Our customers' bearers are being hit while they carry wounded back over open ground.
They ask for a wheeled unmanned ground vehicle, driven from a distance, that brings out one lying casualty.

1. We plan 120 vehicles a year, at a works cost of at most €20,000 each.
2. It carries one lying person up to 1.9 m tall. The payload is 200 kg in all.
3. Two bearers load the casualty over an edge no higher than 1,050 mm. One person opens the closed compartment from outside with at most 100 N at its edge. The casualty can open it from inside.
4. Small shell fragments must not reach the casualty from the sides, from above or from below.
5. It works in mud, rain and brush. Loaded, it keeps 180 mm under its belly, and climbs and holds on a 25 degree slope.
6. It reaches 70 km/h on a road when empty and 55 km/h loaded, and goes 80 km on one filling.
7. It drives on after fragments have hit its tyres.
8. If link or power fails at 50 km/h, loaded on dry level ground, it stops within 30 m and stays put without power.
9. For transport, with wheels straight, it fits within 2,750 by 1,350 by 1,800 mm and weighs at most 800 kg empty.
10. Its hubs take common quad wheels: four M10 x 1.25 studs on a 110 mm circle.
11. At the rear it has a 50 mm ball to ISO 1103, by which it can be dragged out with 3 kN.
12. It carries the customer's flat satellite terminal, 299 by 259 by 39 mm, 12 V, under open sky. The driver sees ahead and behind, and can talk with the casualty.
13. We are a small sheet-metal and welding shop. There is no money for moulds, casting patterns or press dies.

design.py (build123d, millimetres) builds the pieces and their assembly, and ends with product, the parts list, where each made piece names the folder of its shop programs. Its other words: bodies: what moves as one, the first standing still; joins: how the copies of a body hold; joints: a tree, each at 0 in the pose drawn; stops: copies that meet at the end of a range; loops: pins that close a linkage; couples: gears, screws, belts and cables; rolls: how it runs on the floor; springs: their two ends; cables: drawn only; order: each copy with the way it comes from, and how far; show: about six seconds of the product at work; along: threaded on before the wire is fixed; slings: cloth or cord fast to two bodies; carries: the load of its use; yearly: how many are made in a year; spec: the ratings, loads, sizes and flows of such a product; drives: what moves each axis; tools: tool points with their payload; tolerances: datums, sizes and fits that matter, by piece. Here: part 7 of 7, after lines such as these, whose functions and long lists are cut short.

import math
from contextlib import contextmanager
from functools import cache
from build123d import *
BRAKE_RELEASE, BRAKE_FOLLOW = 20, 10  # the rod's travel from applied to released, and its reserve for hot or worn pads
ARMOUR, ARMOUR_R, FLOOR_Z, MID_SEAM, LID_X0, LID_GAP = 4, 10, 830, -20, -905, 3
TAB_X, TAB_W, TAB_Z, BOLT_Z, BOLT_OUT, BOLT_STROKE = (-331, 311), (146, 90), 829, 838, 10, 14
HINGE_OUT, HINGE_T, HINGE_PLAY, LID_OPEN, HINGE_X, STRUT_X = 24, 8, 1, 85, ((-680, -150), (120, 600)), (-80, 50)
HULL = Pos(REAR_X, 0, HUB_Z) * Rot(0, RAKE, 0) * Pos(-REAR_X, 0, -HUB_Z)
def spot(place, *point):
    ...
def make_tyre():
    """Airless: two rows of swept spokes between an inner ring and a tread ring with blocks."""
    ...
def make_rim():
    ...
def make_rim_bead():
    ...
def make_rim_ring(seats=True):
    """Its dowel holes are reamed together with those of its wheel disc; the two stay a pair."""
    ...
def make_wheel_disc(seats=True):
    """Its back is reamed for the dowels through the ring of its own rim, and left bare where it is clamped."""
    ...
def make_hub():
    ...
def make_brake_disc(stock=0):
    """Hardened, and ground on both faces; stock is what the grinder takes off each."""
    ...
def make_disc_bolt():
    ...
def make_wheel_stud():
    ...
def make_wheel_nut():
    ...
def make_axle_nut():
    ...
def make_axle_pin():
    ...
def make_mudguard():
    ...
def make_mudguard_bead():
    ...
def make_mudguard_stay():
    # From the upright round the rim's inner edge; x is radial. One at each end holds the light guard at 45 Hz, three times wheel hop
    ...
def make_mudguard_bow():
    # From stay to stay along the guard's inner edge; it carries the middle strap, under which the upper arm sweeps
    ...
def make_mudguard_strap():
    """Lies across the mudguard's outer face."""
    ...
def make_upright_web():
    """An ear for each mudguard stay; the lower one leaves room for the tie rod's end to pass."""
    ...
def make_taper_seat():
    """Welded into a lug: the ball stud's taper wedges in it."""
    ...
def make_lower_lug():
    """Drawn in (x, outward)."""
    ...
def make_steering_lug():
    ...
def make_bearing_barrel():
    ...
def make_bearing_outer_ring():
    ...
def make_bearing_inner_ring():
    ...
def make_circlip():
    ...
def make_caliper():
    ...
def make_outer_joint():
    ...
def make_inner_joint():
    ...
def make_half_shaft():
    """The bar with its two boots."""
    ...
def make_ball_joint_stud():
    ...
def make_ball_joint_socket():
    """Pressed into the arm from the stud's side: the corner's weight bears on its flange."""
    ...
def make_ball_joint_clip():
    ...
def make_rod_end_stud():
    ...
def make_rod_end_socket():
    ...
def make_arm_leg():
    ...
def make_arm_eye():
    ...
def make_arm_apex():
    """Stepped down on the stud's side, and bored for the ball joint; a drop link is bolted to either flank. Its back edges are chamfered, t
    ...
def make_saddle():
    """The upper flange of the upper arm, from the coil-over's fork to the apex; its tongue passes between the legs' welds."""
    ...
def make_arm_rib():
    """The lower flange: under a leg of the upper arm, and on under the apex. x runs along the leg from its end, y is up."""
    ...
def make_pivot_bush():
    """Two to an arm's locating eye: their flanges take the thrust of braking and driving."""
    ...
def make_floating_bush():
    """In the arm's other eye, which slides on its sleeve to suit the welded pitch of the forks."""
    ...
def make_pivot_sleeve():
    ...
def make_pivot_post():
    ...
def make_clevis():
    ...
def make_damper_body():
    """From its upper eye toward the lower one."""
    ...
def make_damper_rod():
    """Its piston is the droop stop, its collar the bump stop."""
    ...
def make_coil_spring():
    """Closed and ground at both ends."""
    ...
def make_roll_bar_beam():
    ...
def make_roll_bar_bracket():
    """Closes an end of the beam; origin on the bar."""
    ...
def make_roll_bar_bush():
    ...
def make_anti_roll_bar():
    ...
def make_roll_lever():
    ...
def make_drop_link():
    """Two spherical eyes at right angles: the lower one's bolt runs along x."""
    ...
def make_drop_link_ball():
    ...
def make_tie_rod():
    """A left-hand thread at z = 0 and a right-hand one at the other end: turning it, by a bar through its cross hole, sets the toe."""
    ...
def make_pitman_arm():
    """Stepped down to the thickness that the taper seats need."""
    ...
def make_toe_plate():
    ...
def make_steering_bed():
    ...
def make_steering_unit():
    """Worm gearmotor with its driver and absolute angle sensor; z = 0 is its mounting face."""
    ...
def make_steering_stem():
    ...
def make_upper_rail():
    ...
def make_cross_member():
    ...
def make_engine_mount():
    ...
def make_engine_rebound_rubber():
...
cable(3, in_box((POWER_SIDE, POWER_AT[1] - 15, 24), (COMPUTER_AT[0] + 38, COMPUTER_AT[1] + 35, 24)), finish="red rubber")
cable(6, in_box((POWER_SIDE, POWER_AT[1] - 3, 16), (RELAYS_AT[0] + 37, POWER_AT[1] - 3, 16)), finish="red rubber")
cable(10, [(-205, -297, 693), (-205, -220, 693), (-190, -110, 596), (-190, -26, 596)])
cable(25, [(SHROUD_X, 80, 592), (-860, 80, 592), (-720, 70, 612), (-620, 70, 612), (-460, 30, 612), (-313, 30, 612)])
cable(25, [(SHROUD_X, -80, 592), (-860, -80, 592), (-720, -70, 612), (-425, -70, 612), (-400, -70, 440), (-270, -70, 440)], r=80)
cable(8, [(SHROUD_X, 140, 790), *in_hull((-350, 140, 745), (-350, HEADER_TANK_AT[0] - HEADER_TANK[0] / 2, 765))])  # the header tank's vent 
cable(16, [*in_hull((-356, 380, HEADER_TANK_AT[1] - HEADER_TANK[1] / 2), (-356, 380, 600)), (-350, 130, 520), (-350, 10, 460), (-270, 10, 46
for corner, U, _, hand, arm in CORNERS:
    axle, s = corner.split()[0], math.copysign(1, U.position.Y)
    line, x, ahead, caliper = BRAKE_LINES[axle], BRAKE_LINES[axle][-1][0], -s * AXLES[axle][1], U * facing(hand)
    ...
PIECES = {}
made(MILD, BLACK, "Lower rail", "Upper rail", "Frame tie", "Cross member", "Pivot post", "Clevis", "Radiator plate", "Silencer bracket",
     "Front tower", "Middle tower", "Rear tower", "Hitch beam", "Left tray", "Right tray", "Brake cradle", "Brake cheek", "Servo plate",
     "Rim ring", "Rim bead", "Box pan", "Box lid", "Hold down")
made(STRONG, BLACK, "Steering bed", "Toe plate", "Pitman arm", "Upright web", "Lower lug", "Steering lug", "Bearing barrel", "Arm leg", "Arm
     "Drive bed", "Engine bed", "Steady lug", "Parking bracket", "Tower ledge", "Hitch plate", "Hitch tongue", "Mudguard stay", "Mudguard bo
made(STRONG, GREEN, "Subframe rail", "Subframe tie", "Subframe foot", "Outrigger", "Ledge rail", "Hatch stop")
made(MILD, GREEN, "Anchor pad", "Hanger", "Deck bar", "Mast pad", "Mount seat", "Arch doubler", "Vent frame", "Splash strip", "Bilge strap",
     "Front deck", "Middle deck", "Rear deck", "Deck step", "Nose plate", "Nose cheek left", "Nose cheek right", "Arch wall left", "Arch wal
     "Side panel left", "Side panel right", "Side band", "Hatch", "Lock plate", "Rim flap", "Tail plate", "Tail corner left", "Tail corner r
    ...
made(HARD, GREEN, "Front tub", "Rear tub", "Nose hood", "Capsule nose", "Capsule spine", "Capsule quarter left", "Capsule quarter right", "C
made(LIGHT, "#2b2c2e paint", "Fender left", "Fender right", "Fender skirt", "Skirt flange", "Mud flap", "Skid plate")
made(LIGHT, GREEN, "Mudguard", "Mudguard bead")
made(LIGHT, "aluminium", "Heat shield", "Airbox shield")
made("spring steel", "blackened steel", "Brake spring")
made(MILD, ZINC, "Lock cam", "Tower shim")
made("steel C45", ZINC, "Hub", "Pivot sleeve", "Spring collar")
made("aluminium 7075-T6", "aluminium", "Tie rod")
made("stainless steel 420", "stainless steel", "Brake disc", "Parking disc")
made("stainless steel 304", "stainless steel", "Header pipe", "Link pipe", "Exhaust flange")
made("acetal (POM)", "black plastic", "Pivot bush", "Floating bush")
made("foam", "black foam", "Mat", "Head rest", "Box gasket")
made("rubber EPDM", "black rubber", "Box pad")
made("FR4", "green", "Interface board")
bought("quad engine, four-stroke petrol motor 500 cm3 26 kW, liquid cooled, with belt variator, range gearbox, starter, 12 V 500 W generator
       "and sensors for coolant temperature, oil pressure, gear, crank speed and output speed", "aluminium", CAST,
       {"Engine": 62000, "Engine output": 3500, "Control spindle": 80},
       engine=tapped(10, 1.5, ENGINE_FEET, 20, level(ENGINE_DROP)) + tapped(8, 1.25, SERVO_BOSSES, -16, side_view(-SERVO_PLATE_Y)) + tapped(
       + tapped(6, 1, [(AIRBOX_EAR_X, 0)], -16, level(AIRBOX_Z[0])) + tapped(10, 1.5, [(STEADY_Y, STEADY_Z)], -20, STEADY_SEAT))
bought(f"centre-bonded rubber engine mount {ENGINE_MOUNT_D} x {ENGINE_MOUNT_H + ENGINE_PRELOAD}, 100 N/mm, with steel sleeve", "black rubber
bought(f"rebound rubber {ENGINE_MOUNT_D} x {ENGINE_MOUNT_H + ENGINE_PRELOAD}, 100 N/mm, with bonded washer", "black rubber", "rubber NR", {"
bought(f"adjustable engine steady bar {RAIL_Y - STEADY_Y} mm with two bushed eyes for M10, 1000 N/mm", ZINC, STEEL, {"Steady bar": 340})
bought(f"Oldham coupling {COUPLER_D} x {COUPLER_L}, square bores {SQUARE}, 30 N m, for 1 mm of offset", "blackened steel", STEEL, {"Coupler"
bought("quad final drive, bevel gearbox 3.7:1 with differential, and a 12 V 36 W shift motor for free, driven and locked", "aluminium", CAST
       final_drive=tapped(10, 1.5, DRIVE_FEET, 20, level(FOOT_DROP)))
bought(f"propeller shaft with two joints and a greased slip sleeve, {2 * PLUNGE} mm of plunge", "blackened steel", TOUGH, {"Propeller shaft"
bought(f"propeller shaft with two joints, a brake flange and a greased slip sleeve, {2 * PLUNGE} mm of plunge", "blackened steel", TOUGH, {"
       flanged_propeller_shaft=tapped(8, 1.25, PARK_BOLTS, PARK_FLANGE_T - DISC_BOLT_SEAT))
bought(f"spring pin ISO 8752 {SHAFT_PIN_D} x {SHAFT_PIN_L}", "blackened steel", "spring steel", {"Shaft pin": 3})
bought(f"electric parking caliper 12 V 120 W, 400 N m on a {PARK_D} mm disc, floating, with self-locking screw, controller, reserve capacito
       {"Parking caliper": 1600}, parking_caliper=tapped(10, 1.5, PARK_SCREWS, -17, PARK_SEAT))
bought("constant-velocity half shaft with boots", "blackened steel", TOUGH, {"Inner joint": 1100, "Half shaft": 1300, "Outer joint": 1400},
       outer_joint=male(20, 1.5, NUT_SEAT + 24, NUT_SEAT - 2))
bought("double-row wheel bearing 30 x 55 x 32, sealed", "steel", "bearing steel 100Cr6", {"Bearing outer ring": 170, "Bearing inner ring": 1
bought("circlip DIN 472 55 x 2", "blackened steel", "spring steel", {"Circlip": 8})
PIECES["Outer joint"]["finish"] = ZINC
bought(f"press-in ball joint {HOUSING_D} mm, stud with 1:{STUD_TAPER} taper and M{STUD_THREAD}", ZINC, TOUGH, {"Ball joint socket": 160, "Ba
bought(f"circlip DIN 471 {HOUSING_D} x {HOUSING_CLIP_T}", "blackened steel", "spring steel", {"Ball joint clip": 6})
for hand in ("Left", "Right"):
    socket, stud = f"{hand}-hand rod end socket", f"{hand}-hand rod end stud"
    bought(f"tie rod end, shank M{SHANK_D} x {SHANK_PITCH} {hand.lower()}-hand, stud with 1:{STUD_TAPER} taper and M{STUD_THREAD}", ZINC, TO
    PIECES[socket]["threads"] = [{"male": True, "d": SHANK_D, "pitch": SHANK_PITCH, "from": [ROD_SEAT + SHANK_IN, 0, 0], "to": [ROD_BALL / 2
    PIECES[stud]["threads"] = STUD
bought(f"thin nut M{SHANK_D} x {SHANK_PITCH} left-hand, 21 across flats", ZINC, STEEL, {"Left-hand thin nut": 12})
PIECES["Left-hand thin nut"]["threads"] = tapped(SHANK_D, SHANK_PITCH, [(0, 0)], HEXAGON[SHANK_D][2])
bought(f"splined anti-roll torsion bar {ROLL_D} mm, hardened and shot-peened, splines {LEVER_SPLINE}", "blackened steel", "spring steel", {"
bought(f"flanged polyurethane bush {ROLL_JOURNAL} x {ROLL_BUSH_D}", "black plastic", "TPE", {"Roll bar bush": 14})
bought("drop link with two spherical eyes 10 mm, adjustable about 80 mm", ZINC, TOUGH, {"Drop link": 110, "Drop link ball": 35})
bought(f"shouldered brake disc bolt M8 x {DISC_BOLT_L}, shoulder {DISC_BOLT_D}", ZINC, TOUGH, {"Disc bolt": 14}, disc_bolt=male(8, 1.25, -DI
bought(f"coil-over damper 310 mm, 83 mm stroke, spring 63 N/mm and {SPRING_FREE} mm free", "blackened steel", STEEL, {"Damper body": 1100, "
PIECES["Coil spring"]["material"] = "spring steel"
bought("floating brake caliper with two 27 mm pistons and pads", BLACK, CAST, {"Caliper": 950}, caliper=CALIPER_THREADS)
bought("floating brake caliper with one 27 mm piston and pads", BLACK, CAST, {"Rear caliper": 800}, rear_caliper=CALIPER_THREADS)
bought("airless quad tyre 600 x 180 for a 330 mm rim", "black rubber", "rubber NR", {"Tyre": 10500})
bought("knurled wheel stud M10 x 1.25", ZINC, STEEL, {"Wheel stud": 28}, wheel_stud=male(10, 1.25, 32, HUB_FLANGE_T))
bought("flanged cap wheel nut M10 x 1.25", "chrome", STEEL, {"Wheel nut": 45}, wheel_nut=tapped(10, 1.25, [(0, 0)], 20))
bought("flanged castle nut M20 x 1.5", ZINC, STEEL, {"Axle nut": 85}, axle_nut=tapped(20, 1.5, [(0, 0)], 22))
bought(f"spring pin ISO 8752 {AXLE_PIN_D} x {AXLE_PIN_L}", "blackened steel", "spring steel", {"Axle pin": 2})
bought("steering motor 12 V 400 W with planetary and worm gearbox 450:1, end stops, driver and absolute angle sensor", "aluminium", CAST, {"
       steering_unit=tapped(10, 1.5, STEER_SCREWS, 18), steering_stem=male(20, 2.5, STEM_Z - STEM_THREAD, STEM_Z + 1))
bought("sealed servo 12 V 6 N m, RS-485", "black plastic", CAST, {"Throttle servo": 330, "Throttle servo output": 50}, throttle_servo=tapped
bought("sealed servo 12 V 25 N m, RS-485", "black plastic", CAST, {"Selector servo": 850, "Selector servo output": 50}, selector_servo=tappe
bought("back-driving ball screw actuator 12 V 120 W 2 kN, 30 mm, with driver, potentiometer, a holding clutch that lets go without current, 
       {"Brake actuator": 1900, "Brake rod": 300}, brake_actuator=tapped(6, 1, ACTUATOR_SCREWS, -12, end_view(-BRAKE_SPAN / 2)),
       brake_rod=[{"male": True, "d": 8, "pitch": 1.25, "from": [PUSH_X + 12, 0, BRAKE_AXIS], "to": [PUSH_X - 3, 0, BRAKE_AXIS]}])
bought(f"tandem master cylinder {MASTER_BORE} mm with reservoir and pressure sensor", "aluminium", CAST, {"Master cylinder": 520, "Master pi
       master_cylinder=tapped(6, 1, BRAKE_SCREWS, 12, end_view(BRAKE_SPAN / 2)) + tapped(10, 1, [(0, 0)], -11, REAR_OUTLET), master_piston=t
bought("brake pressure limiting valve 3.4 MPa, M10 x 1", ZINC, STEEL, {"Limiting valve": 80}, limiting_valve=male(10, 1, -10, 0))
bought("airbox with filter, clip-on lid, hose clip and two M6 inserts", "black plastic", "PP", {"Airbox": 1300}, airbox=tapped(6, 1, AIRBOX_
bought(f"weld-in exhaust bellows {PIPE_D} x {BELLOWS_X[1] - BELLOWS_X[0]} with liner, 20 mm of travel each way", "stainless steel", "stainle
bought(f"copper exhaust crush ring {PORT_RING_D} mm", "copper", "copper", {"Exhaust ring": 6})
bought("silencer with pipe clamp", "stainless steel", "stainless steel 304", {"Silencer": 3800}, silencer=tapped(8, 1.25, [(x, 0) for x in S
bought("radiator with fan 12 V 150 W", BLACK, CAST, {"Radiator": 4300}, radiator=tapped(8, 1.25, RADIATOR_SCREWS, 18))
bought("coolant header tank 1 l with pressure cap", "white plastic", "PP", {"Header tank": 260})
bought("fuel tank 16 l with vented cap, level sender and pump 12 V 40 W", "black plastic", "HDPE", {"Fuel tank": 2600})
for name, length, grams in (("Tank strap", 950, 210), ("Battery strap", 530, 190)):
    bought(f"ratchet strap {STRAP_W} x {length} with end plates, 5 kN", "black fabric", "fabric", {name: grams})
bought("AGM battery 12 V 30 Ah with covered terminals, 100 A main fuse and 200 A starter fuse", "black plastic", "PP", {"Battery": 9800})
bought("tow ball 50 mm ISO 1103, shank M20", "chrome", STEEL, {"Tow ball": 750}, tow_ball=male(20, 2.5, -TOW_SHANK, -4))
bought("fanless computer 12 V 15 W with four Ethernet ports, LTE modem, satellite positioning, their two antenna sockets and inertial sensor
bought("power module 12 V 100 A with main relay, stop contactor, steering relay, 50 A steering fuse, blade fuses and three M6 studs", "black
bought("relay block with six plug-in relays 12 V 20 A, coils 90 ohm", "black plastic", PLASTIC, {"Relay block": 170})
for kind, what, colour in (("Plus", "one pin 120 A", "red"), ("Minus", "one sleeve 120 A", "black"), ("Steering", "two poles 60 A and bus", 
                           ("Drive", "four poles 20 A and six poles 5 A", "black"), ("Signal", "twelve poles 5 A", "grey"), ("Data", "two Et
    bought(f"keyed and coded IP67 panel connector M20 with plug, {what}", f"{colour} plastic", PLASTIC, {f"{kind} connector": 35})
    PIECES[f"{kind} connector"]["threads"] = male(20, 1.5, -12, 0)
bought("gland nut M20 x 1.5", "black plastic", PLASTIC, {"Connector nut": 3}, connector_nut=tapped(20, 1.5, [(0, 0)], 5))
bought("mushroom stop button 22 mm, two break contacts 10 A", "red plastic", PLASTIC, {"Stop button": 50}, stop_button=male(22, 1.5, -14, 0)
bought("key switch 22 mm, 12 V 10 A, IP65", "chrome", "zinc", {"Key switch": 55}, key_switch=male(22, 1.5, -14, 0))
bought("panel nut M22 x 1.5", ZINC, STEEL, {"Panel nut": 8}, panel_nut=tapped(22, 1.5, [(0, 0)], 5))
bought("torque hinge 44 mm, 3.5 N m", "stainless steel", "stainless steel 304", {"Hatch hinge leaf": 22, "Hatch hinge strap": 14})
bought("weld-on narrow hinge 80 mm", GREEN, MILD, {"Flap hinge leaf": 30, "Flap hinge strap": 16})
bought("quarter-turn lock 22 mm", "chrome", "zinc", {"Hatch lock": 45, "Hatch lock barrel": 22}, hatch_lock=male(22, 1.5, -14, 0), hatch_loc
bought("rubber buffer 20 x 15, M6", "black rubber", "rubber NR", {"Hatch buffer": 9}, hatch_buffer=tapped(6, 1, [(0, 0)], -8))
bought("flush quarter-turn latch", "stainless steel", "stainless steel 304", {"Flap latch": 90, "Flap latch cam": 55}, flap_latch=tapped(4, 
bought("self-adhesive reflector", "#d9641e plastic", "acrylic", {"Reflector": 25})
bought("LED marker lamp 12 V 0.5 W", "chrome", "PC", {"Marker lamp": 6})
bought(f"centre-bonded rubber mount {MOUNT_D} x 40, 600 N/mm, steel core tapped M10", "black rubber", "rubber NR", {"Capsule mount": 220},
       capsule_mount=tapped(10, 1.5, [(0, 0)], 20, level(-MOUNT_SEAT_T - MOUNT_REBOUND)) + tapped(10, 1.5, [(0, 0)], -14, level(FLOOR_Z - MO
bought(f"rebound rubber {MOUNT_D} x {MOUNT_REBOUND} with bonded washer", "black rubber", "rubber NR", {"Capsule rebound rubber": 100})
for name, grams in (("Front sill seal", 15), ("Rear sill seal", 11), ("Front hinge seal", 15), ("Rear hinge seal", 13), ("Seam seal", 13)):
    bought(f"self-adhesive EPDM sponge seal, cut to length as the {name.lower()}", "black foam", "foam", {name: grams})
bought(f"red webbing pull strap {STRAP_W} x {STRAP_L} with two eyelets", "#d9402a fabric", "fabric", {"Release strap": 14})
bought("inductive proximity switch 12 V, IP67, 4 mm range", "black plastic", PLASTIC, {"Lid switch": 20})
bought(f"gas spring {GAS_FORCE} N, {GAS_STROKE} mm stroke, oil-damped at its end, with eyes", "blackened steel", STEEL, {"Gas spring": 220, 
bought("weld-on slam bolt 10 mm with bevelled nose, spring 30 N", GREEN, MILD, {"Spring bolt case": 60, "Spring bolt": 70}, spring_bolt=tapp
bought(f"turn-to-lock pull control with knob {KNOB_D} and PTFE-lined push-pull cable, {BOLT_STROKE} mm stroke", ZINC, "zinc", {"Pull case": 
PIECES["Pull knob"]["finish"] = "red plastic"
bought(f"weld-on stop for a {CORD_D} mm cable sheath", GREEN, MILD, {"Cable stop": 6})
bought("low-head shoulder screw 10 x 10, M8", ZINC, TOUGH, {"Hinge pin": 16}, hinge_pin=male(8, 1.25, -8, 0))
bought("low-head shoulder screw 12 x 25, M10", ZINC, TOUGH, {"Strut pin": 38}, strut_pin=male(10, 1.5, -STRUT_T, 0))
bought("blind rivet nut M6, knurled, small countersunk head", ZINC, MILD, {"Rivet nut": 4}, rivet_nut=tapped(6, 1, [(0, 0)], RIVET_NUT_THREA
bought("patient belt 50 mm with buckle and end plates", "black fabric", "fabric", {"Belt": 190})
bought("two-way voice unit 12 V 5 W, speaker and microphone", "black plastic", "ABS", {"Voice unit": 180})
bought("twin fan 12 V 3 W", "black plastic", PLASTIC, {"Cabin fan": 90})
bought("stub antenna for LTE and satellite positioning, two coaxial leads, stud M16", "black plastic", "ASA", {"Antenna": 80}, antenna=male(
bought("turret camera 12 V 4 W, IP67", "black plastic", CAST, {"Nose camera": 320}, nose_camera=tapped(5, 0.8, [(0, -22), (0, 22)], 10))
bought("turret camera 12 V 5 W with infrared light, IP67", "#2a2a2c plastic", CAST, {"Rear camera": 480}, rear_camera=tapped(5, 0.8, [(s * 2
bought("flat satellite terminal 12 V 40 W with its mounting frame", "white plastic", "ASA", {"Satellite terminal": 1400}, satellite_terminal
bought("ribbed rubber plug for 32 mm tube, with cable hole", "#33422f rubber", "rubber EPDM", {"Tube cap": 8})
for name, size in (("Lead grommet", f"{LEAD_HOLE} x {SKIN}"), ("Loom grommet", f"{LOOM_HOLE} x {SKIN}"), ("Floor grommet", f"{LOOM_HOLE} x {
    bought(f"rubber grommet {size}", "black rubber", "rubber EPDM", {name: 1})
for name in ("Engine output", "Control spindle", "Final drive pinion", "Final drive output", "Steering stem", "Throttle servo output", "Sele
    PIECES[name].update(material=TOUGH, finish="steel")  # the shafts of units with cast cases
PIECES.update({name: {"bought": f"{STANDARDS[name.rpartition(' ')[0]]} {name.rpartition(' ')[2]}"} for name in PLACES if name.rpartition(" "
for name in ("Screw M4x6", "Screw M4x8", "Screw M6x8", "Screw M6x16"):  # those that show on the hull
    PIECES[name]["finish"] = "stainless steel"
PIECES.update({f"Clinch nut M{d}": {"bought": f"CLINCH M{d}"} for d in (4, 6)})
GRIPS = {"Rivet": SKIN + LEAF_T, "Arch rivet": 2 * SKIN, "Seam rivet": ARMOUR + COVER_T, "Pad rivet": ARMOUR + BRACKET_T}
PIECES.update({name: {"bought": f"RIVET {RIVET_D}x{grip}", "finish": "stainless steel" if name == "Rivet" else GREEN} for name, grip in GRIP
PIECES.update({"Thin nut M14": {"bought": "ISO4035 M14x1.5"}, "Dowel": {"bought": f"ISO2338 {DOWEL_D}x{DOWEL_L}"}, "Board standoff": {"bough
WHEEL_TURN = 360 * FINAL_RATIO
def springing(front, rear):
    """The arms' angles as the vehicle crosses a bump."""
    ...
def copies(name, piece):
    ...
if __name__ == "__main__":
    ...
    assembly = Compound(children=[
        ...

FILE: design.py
        *copies("Cross member", make_cross_member()),  # Cross member
        *copies("Roll bar beam", make_roll_bar_beam()),  # Roll bar beam
        *copies("Roll bar bracket", make_roll_bar_bracket()),  # Roll bar bracket
        *copies("Pivot post", make_pivot_post()),  # Pivot post
        *copies("Upper rail", make_upper_rail()),  # Upper rail
        *copies("Clevis", make_clevis()),  # Clevis
        *copies("Steering bed", make_steering_bed()),  # Steering bed
        *copies("Toe plate", make_toe_plate()),  # Toe plate
        *copies("Taper seat", make_taper_seat()),  # Taper seat
        *copies("Radiator plate", make_radiator_plate()),  # Radiator plate
        *copies("Steady lug", make_steady_lug()),  # Steady lug
        *copies("Parking bracket", make_parking_bracket()),  # Parking bracket
        *copies("Silencer bracket", make_silencer_bracket()),  # Silencer bracket
        *copies("Front tower", make_front_tower()),  # Front tower
        *copies("Middle tower", make_middle_tower()),  # Middle tower
        *copies("Rear tower", make_rear_tower()),  # Rear tower
        *copies("Tower ledge", make_tower_ledge()),  # Tower ledge
        *copies("Rivet nut", make_rivet_nut()),  # Rivet nut
        *copies("Engine mount", make_engine_mount()),  # Engine mount
        *copies("Engine", make_engine()),  # Engine
        *copies("Engine output", make_engine_output()),  # Engine output
        *copies("Control spindle", make_control_spindle()),  # Control spindle
        *copies("Airbox", make_airbox()),  # Airbox
        *copies("Screw M6x16", button_screw(6, 16)),  # Screw M6x16
        *copies("Airbox shield", make_airbox_shield()),  # Airbox shield
        *copies("Coupler", make_coupler()),  # Coupler
        *copies("Servo plate", make_servo_plate()),  # Servo plate
        *copies("Throttle servo", make_throttle_servo()),  # Throttle servo
        *copies("Throttle servo output", make_throttle_servo_output()),  # Throttle servo output
        *copies("Screw M5x10", button_screw(5, 10)),  # Screw M5x10
        *copies("Selector servo", make_selector_servo()),  # Selector servo
        *copies("Selector servo output", make_selector_servo_output()),  # Selector servo output
        *copies("Screw M8x16", button_screw(8, 16)),  # Screw M8x16
        *copies("Engine rebound rubber", make_engine_rebound_rubber()),  # Engine rebound rubber
        *copies("Bolt M10x65", hex_bolt(10, 65)),  # Bolt M10x65
        *copies("Steady bar", make_steady_bar()),  # Steady bar
        *copies("Propeller shaft", make_propeller_shaft()),  # Propeller shaft
        *copies("Flanged propeller shaft", make_flanged_propeller_shaft()),  # Flanged propeller shaft
        *copies("Parking disc", make_parking_disc()),  # Parking disc
        *copies("Final drive", make_final_drive()),  # Final drive
        *copies("Final drive pinion", make_final_drive_pinion()),  # Final drive pinion
        *copies("Final drive output", make_final_drive_output()),  # Final drive output
        *copies("Bolt M10x20", hex_bolt(10, 20)),  # Bolt M10x20
        *copies("Shaft pin", make_shaft_pin()),  # Shaft pin
        *copies("Parking caliper", make_parking_caliper()),  # Parking caliper
        *copies("Bolt M10x25", hex_bolt(10, 25)),  # Bolt M10x25
        *copies("Exhaust ring", make_exhaust_ring()),  # Exhaust ring
        *copies("Exhaust flange", make_exhaust_flange()),  # Exhaust flange
        *copies("Header pipe", make_header_pipe()),  # Header pipe
        *copies("Exhaust bellows", make_exhaust_bellows()),  # Exhaust bellows
        *copies("Link pipe", make_link_pipe()),  # Link pipe
        *copies("Bolt M8x16", hex_bolt(8, 16)),  # Bolt M8x16
        *copies("Silencer", make_silencer()),  # Silencer
        *copies("Hitch plate", make_hitch_plate()),  # Hitch plate
        *copies("Hitch beam", make_hitch_beam()),  # Hitch beam
        *copies("Hitch tongue", make_hitch_tongue()),  # Hitch tongue
        *copies("Tow ball", make_tow_ball()),  # Tow ball
        *copies("Lock nut M20", nut(20, 6)),  # Lock nut M20
        *copies("Bolt M10x30", hex_bolt(10, 30)),  # Bolt M10x30
        *copies("Lock nut M10", nut(10, 3)),  # Lock nut M10
        *copies("Steering unit", make_steering_unit()),  # Steering unit
        *copies("Steering stem", make_steering_stem()),  # Steering stem
        *copies("Pitman arm", make_pitman_arm()),  # Pitman arm
        *copies("Bolt M10x45", hex_bolt(10, 45)),  # Bolt M10x45
        *copies("Inner joint", make_inner_joint()),  # Inner joint
        *copies("Half shaft", make_half_shaft()),  # Half shaft
        *copies("Outer joint", make_outer_joint()),  # Outer joint
        *copies("Upright web", make_upright_web()),  # Upright web
        *copies("Bearing barrel", make_bearing_barrel()),  # Bearing barrel
        *copies("Lower lug", make_lower_lug()),  # Lower lug
        *copies("Steering lug", make_steering_lug()),  # Steering lug
        *copies("Mudguard stay", make_mudguard_stay()),  # Mudguard stay
        *copies("Mudguard bow", make_mudguard_bow()),  # Mudguard bow
        *copies("Mudguard strap", make_mudguard_strap()),  # Mudguard strap
        *copies("Bearing outer ring", make_bearing_outer_ring()),  # Bearing outer ring
        *copies("Bearing inner ring", make_bearing_inner_ring()),  # Bearing inner ring
        *copies("Circlip", make_circlip()),  # Circlip
        *copies("Arm apex", make_arm_apex()),  # Arm apex
        *copies("Arm leg", make_arm_leg()),  # Arm leg
        *copies("Arm eye", make_arm_eye()),  # Arm eye
        *copies("Pivot bush", make_pivot_bush()),  # Pivot bush
        *copies("Pivot sleeve", make_pivot_sleeve()),  # Pivot sleeve
        *copies("Floating bush", make_floating_bush()),  # Floating bush
        *copies("Ball joint socket", make_ball_joint_socket()),  # Ball joint socket
        *copies("Ball joint stud", make_ball_joint_stud()),  # Ball joint stud
        *copies("Ball joint clip", make_ball_joint_clip()),  # Ball joint clip
        *copies("Lock nut M12", nut(12, 3.6)),  # Lock nut M12
        *copies("Saddle", make_saddle()),  # Saddle
        *copies("Arm rib", make_arm_rib()),  # Arm rib
        *copies("Tie rod", make_tie_rod()),  # Tie rod
        *copies("Left-hand rod end socket", make_rod_end_socket()),  # Left-hand rod end socket
        *copies("Left-hand rod end stud", make_rod_end_stud()),  # Left-hand rod end stud
        *copies("Left-hand thin nut", nut(14, thin=True)),  # Left-hand thin nut
        *copies("Right-hand rod end socket", make_rod_end_socket()),  # Right-hand rod end socket
        *copies("Right-hand rod end stud", make_rod_end_stud()),  # Right-hand rod end stud
        *copies("Thin nut M14", nut(14, thin=True)),  # Thin nut M14
        *copies("Damper body", make_damper_body()),  # Damper body
        *copies("Damper rod", make_damper_rod()),  # Damper rod
        *copies("Coil spring", make_coil_spring()),  # Coil spring
        *copies("Hub", make_hub()),  # Hub
        *copies("Wheel stud", make_wheel_stud()),  # Wheel stud
        *copies("Brake disc", make_brake_disc()),  # Brake disc
        *copies("Disc bolt", make_disc_bolt()),  # Disc bolt
        *copies("Axle nut", make_axle_nut()),  # Axle nut
        *copies("Axle pin", make_axle_pin()),  # Axle pin
        *copies("Caliper", make_caliper()),  # Caliper
        *copies("Rear caliper", make_caliper()),  # Rear caliper
        *copies("Bolt M8x25", hex_bolt(8, 25)),  # Bolt M8x25
        *copies("Mudguard", make_mudguard()),  # Mudguard
        *copies("Mudguard bead", make_mudguard_bead()),  # Mudguard bead
        *copies("Lock nut M6", nut(6, 1.8)),  # Lock nut M6
        *copies("Roll bar bush", make_roll_bar_bush()),  # Roll bar bush
        *copies("Anti-roll bar", make_anti_roll_bar()),  # Anti-roll bar
        *copies("Roll lever", make_roll_lever()),  # Roll lever

        *copies("Drop link", make_drop_link()),  # Drop link
        *copies("Drop link ball", make_drop_link_ball()),  # Drop link ball
        *copies("Bolt M10x40", hex_bolt(10, 40)),  # Bolt M10x40
        *copies("Bolt M10x60", hex_bolt(10, 60)),  # Bolt M10x60
        *copies("Radiator", make_radiator()),  # Radiator
        *copies("Bolt M8x20", hex_bolt(8, 20)),  # Bolt M8x20
        *copies("Skid plate", make_skid_plate()),  # Skid plate
        *copies("Left tray", make_left_tray()),  # Left tray
        *copies("Clinch nut M6", clinch_nut(6)),  # Clinch nut M6
        *copies("Fuel tank", make_fuel_tank()),  # Fuel tank
        *copies("Hold down", make_hold_down()),  # Hold down
        *copies("Screw M6x10", button_screw(6, 10)),  # Screw M6x10
        *copies("Tank strap", make_tank_strap()),  # Tank strap
        *copies("Right tray", make_right_tray()),  # Right tray
        *copies("Battery", make_battery()),  # Battery
        *copies("Battery strap", make_battery_strap()),  # Battery strap
        *copies("Brake cradle", make_brake_cradle()),  # Brake cradle
        *copies("Brake cheek", make_brake_cheek()),  # Brake cheek
        *copies("Master cylinder", make_master_cylinder()),  # Master cylinder
        *copies("Master piston", make_master_piston()),  # Master piston
        *copies("Limiting valve", make_limiting_valve()),  # Limiting valve
        *copies("Screw M6x12", button_screw(6, 12)),  # Screw M6x12
        *copies("Spring collar", make_spring_collar()),  # Spring collar
        *copies("Brake spring", make_brake_spring()),  # Brake spring
        *copies("Brake actuator", make_brake_actuator()),  # Brake actuator
        *copies("Brake rod", make_brake_rod()),  # Brake rod
        *copies("Box pad", make_box_pad()),  # Box pad
        *copies("Box pan", make_box_pan()),  # Box pan
        *copies("Clinch nut M4", clinch_nut(4)),  # Clinch nut M4
        *copies("Board standoff", make_board_standoff()),  # Board standoff
        *copies("Interface board", make_interface_board()),  # Interface board
        *copies("Screw M3x6", button_screw(3, 6)),  # Screw M3x6
        *copies("Computer", make_computer()),  # Computer
        *copies("Screw M4x8", button_screw(4, 8)),  # Screw M4x8
        *copies("Power module", make_power_module()),  # Power module
        *copies("Relay block", make_relay_block()),  # Relay block
        *copies("Drive connector", connector("Drive")),  # Drive connector
        *copies("Steering connector", connector("Steering")),  # Steering connector
        *copies("Plus connector", connector("Plus")),  # Plus connector
        *copies("Minus connector", connector("Minus")),  # Minus connector
        *copies("Signal connector", connector("Signal")),  # Signal connector
        *copies("Data connector", connector("Data")),  # Data connector
        *copies("Coax connector", connector("Coax")),  # Coax connector
        *copies("Connector nut", make_connector_nut()),  # Connector nut
        *copies("Screw M6x20", button_screw(6, 20)),  # Screw M6x20
        *copies("Box lid", make_box_lid()),  # Box lid
        *copies("Box gasket", make_box_gasket()),  # Box gasket
        *copies("Subframe rail", make_subframe_rail()),  # Subframe rail
        *copies("Subframe tie", make_subframe_tie()),  # Subframe tie
        *copies("Subframe foot", make_subframe_foot()),  # Subframe foot
        *copies("Mount seat", make_mount_seat()),  # Mount seat
        *copies("Outrigger", make_outrigger()),  # Outrigger
        *copies("Ledge rail", make_ledge_rail()),  # Ledge rail
        *copies("Deck bar", make_deck_bar()),  # Deck bar
        *copies("Mast pad", make_mast_pad()),  # Mast pad
        *copies("Hanger", make_hanger()),  # Hanger
        *copies("Arch wall left", make_arch_wall_left()),  # Arch wall left
        *copies("Screw M6x8", button_screw(6, 8)),  # Screw M6x8
        *copies("Bay wall", make_bay_wall()),  # Bay wall
        *copies("Side panel left", make_side_panel_left()),  # Side panel left
        *copies("Side band", make_side_band()),  # Side band
        *copies("Rim flap", make_rim_flap()),  # Rim flap
        *copies("Flap hinge leaf", make_flap_hinge_leaf()),  # Flap hinge leaf
        *copies("Flap hinge strap", make_flap_hinge_strap()),  # Flap hinge strap
        *copies("Flap latch", make_flap_latch()),  # Flap latch
        *copies("Flap latch cam", make_flap_latch_cam()),  # Flap latch cam
        *copies("Screw M4x6", button_screw(4, 6)),  # Screw M4x6
        *copies("Hatch stop", make_hatch_stop()),  # Hatch stop
        *copies("Hatch", make_hatch()),  # Hatch
        *copies("Hatch buffer", make_hatch_buffer()),  # Hatch buffer
        *copies("Hatch hinge leaf", make_hatch_hinge_leaf()),  # Hatch hinge leaf
        *copies("Hatch hinge strap", make_hatch_hinge_strap()),  # Hatch hinge strap
        *copies("Rivet", rivet(GRIPS["Rivet"])),  # Rivet
        *copies("Lock plate", make_lock_plate()),  # Lock plate
        *copies("Hatch lock", make_hatch_lock()),  # Hatch lock
        *copies("Hatch lock barrel", make_hatch_lock_barrel()),  # Hatch lock barrel
        *copies("Panel nut", make_panel_nut()),  # Panel nut
        *copies("Lock cam", make_lock_cam()),  # Lock cam
        *copies("Arch wall right", make_arch_wall_right()),  # Arch wall right
        *copies("Side panel right", make_side_panel_right()),  # Side panel right
        *copies("Lead grommet", make_lead_grommet()),  # Lead grommet
        *copies("Anchor pad", make_anchor_pad()),  # Anchor pad
        *copies("Header tank", make_header_tank()),  # Header tank
        *copies("Capsule mount", make_capsule_mount()),  # Capsule mount
        *copies("Capsule rebound rubber", make_capsule_rebound_rubber()),  # Capsule rebound rubber
        *copies("Heat shield", make_heat_shield()),  # Heat shield
        *copies("Tower shim", make_tower_shim()),  # Tower shim
        *copies("Washer M10", washer(10)),  # Washer M10
        *copies("Front deck", make_front_deck()),  # Front deck
        *copies("Nose plate", make_nose_plate()),  # Nose plate
        *copies("Nose cheek left", make_nose_cheek_left()),  # Nose cheek left
        *copies("Arch doubler", make_arch_doubler()),  # Arch doubler
        *copies("Arch rivet", rivet(GRIPS["Arch rivet"])),  # Arch rivet
        *copies("Nose cheek right", make_nose_cheek_right()),  # Nose cheek right
        *copies("Middle deck", make_middle_deck()),  # Middle deck
        *copies("Rear deck", make_rear_deck()),  # Rear deck
        *copies("Deck step", make_deck_step()),  # Deck step
        *copies("Tail plate", make_tail_plate()),  # Tail plate
        *copies("Tail corner left", make_tail_corner_left()),  # Tail corner left
        *copies("Fender ledge", make_fender_ledge()),  # Fender ledge
        *copies("Tail corner right", make_tail_corner_right()),  # Tail corner right
        *copies("Plinth", make_plinth()),  # Plinth
        *copies("Lashing eye", make_lashing_eye()),  # Lashing eye
        *copies("Tail visor", make_tail_visor()),  # Tail visor
        *copies("Loom grommet", make_loom_grommet()),  # Loom grommet
        *copies("Marker lamp", make_marker_lamp()),  # Marker lamp
        *copies("Stop button", make_stop_button()),  # Stop button
        *copies("Key switch", make_key_switch()),  # Key switch
        *copies("Front tub", make_front_tub()),  # Front tub
        *copies("Rear tub", make_rear_tub()),  # Rear tub
        *copies("Nose hood", make_nose_hood()),  # Nose hood
        *copies("Capsule nose", make_capsule_nose()),  # Capsule nose
        *copies("Splash strip", make_splash_strip()),  # Splash strip
        *copies("Capsule spine", make_capsule_spine()),  # Capsule spine
        *copies("Capsule quarter left", make_capsule_quarter_left()),  # Capsule quarter left
        *copies("Capsule quarter right", make_capsule_quarter_right()),  # Capsule quarter right
        *copies("Capsule jamb", make_capsule_jamb()),  # Capsule jamb
        *copies("Lid switch", make_lid_switch()),  # Lid switch
        *copies("Vent hood", make_vent_hood()),  # Vent hood
        *copies("Vent frame", make_vent_frame()),  # Vent frame
        *copies("Nose bilge strap", make_nose_bilge_strap()),  # Nose bilge strap
        *copies("Bilge strap", make_bilge_strap()),  # Bilge strap
        *copies("Front keeper", make_front_keeper()),  # Front keeper
        *copies("Wall lug", make_wall_lug()),  # Wall lug
        *copies("Strut foot", make_strut_foot()),  # Strut foot
        *copies("Rear keeper", make_rear_keeper()),  # Rear keeper
        *copies("Front sill seal", make_front_sill_seal()),  # Front sill seal
        *copies("Front hinge seal", make_front_hinge_seal()),  # Front hinge seal
        *copies("Rear sill seal", make_rear_sill_seal()),  # Rear sill seal
        *copies("Rear hinge seal", make_rear_hinge_seal()),  # Rear hinge seal
        *copies("Floor grommet", make_floor_grommet()),  # Floor grommet
        *copies("Cabin fan", make_cabin_fan()),  # Cabin fan
        *copies("Voice unit", make_voice_unit()),  # Voice unit
        *copies("Nose camera", make_nose_camera()),  # Nose camera
        *copies("Bolt M10x16", hex_bolt(10, 16)),  # Bolt M10x16
        *copies("Mat", make_mat()),  # Mat
        *copies("Head rest", make_head_rest()),  # Head rest
        *copies("Belt", make_belt()),  # Belt
        *copies("Front lid", make_front_lid()),  # Front lid
        *copies("Nose seam cover", make_nose_seam_cover()),  # Nose seam cover
        *copies("Front lid edge", make_front_lid_edge()),  # Front lid edge
        *copies("Seam rivet", rivet(GRIPS["Seam rivet"])),  # Seam rivet
        *copies("Handle", make_handle()),  # Handle
        *copies("Roof pad", make_roof_pad()),  # Roof pad
        *copies("Pad rivet", rivet(GRIPS["Pad rivet"])),  # Pad rivet
        *copies("Lid lug", make_lid_lug()),  # Lid lug
        *copies("Strut arm", make_strut_arm()),  # Strut arm
        *copies("Front latch tab", make_front_latch_tab()),  # Front latch tab
        *copies("Strap post", make_strap_post()),  # Strap post
        *copies("Cable stop", make_cable_stop()),  # Cable stop
        *copies("Pull case", make_pull_case()),  # Pull case
        *copies("Seam lap", make_seam_lap()),  # Seam lap
        *copies("Seam seal", make_seam_seal()),  # Seam seal
        *copies("Hinge pin", make_hinge_pin()),  # Hinge pin
        *copies("Spring bolt case", make_spring_bolt_case()),  # Spring bolt case
        *copies("Spring bolt", make_spring_bolt()),  # Spring bolt
        *copies("Cord grommet", make_cord_grommet()),  # Cord grommet
        *copies("Release strap", make_release_strap()),  # Release strap
        *copies("Washer M6", washer(6)),  # Washer M6
        *copies("Gas spring", make_gas_spring()),  # Gas spring
        *copies("Gas spring rod", make_gas_spring_rod()),  # Gas spring rod
        *copies("Strut pin", make_strut_pin()),  # Strut pin
        *copies("Pull knob", make_pull_knob()),  # Pull knob
        *copies("Rear lid", make_rear_lid()),  # Rear lid
        *copies("Rear lid edge", make_rear_lid_edge()),  # Rear lid edge
        *copies("Tail seam cover", make_tail_seam_cover()),  # Tail seam cover
        *copies("Rear latch tab", make_rear_latch_tab()),  # Rear latch tab
        *copies("Antenna", make_antenna()),  # Antenna
        *copies("Nut M16", nut(16)),  # Nut M16
        *copies("Mast foot left", make_mast_foot_left()),  # Mast foot left
        *copies("Mast front leg", make_mast_front_leg()),  # Mast front leg
        *copies("Mast rear leg left", make_mast_rear_leg_left()),  # Mast rear leg left
        *copies("Lower brace", make_lower_brace()),  # Lower brace
        *copies("Upper brace", make_upper_brace()),  # Upper brace
        *copies("Top bar", make_top_bar()),  # Top bar
        *copies("Cross bar", make_cross_bar()),  # Cross bar
        *copies("Mast foot right", make_mast_foot_right()),  # Mast foot right
        *copies("Mast rear leg right", make_mast_rear_leg_right()),  # Mast rear leg right
        *copies("Tube cap", make_tube_cap()),  # Tube cap
        *copies("Head tray", make_head_tray()),  # Head tray
        *copies("Head prow", make_head_prow()),  # Head prow
        *copies("Head bracket", make_head_bracket()),  # Head bracket
        *copies("Rear camera", make_rear_camera()),  # Rear camera
        *copies("Satellite terminal", make_satellite_terminal()),  # Satellite terminal
        *copies("Terminal clamp", make_terminal_clamp()),  # Terminal clamp
        *copies("Rim", make_rim()),  # Rim
        *copies("Rim ring", make_rim_ring()),  # Rim ring
        *copies("Rim bead", make_rim_bead()),  # Rim bead
        *copies("Tyre", make_tyre()),  # Tyre
        *copies("Dowel", make_dowel()),  # Dowel
        *copies("Wheel disc", make_wheel_disc()),  # Wheel disc
        *copies("Wheel nut", make_wheel_nut()),  # Wheel nut
        *copies("Fender left", make_fender_left()),  # Fender left
        *copies("Fender skirt", make_fender_skirt()),  # Fender skirt
        *copies("Skirt flange", make_skirt_flange()),  # Skirt flange
        *copies("Mud flap", make_mud_flap()),  # Mud flap
        *copies("Reflector", make_reflector()),  # Reflector
        *copies("Fender right", make_fender_right()),  # Fender right
    ])

product = {
    "name": "Casualty evacuation UGV",
    "yearly": 120,
    "pieces": PIECES,
    "bodies": BODIES,
    "joins": JOINS,
    "joints": JOINTS,
    "loops": LOOPS,
    "stops": STOPS,
    "couples": COUPLES,
    "springs": SPRINGS,
    "slings": SLINGS,
    "drives": DRIVES,
    "rolls": {"along": [-1, 0, 0], "wheels": TYRES, "driven_by": "rear left wheel"},
    "order": ORDER,
    "cables": CABLES,
    "tolerances": {"together": [["Rim ring", "Wheel disc"]]},
    "tools": [{"on": mat, "at": spot(HULL, 0, 0, FLOOR_Z + 100), "payload_kg": 200}],
    "carries": [{"on": tubs, "newtons": 2000}],
    "show": [{"move": {"front bolt": BOLT_STROKE, "rear bolt": BOLT_STROKE}, "seconds": 0.3},
             {"move": {"rear lid": LID_OPEN}, "seconds": 0.6},
             {"move": {"front lid": LID_OPEN}, "seconds": 0.6},
             {"move": {"front lid": 0}, "seconds": 0.5},
             {"move": {"rear lid": 0}, "seconds": 0.5},
             {"move": {"front bolt": 0, "rear bolt": 0, "selector": 50, "brake": -BRAKE_RELEASE, "steering": STEM_ANGLE, **springing(0, 0)}, "seconds": 0.7},
             {"move": {"throttle": 60, "drive": WHEEL_TURN / 2, **springing(14, 0)}, "seconds": 1, "steady": True},
             {"move": {"drive": WHEEL_TURN, **springing(0, 14)}, "seconds": 0.8, "steady": True},
             {"move": {"throttle": 0, "drive": 1.5 * WHEEL_TURN, "steering": 2 * STEM_ANGLE, **springing(0, 0)}, "seconds": 0.9, "steady": True},
             {"move": {"brake": 0, "drive": 1.6 * WHEEL_TURN, "steering": STEM_ANGLE, **springing(0, 0)}, "seconds": 0.6}],
    "spec": {"grams": 600000, "volts": 12, "size": [2450, None, 1600],
             "mates": [["Hub-1", "PCD 110"]],
             "loads": [{"on": "Tow ball-1", "newtons": 3000, "way": [1, 0, 0]}]},  # it is dragged out by its tow ball, loaded and uphill
}
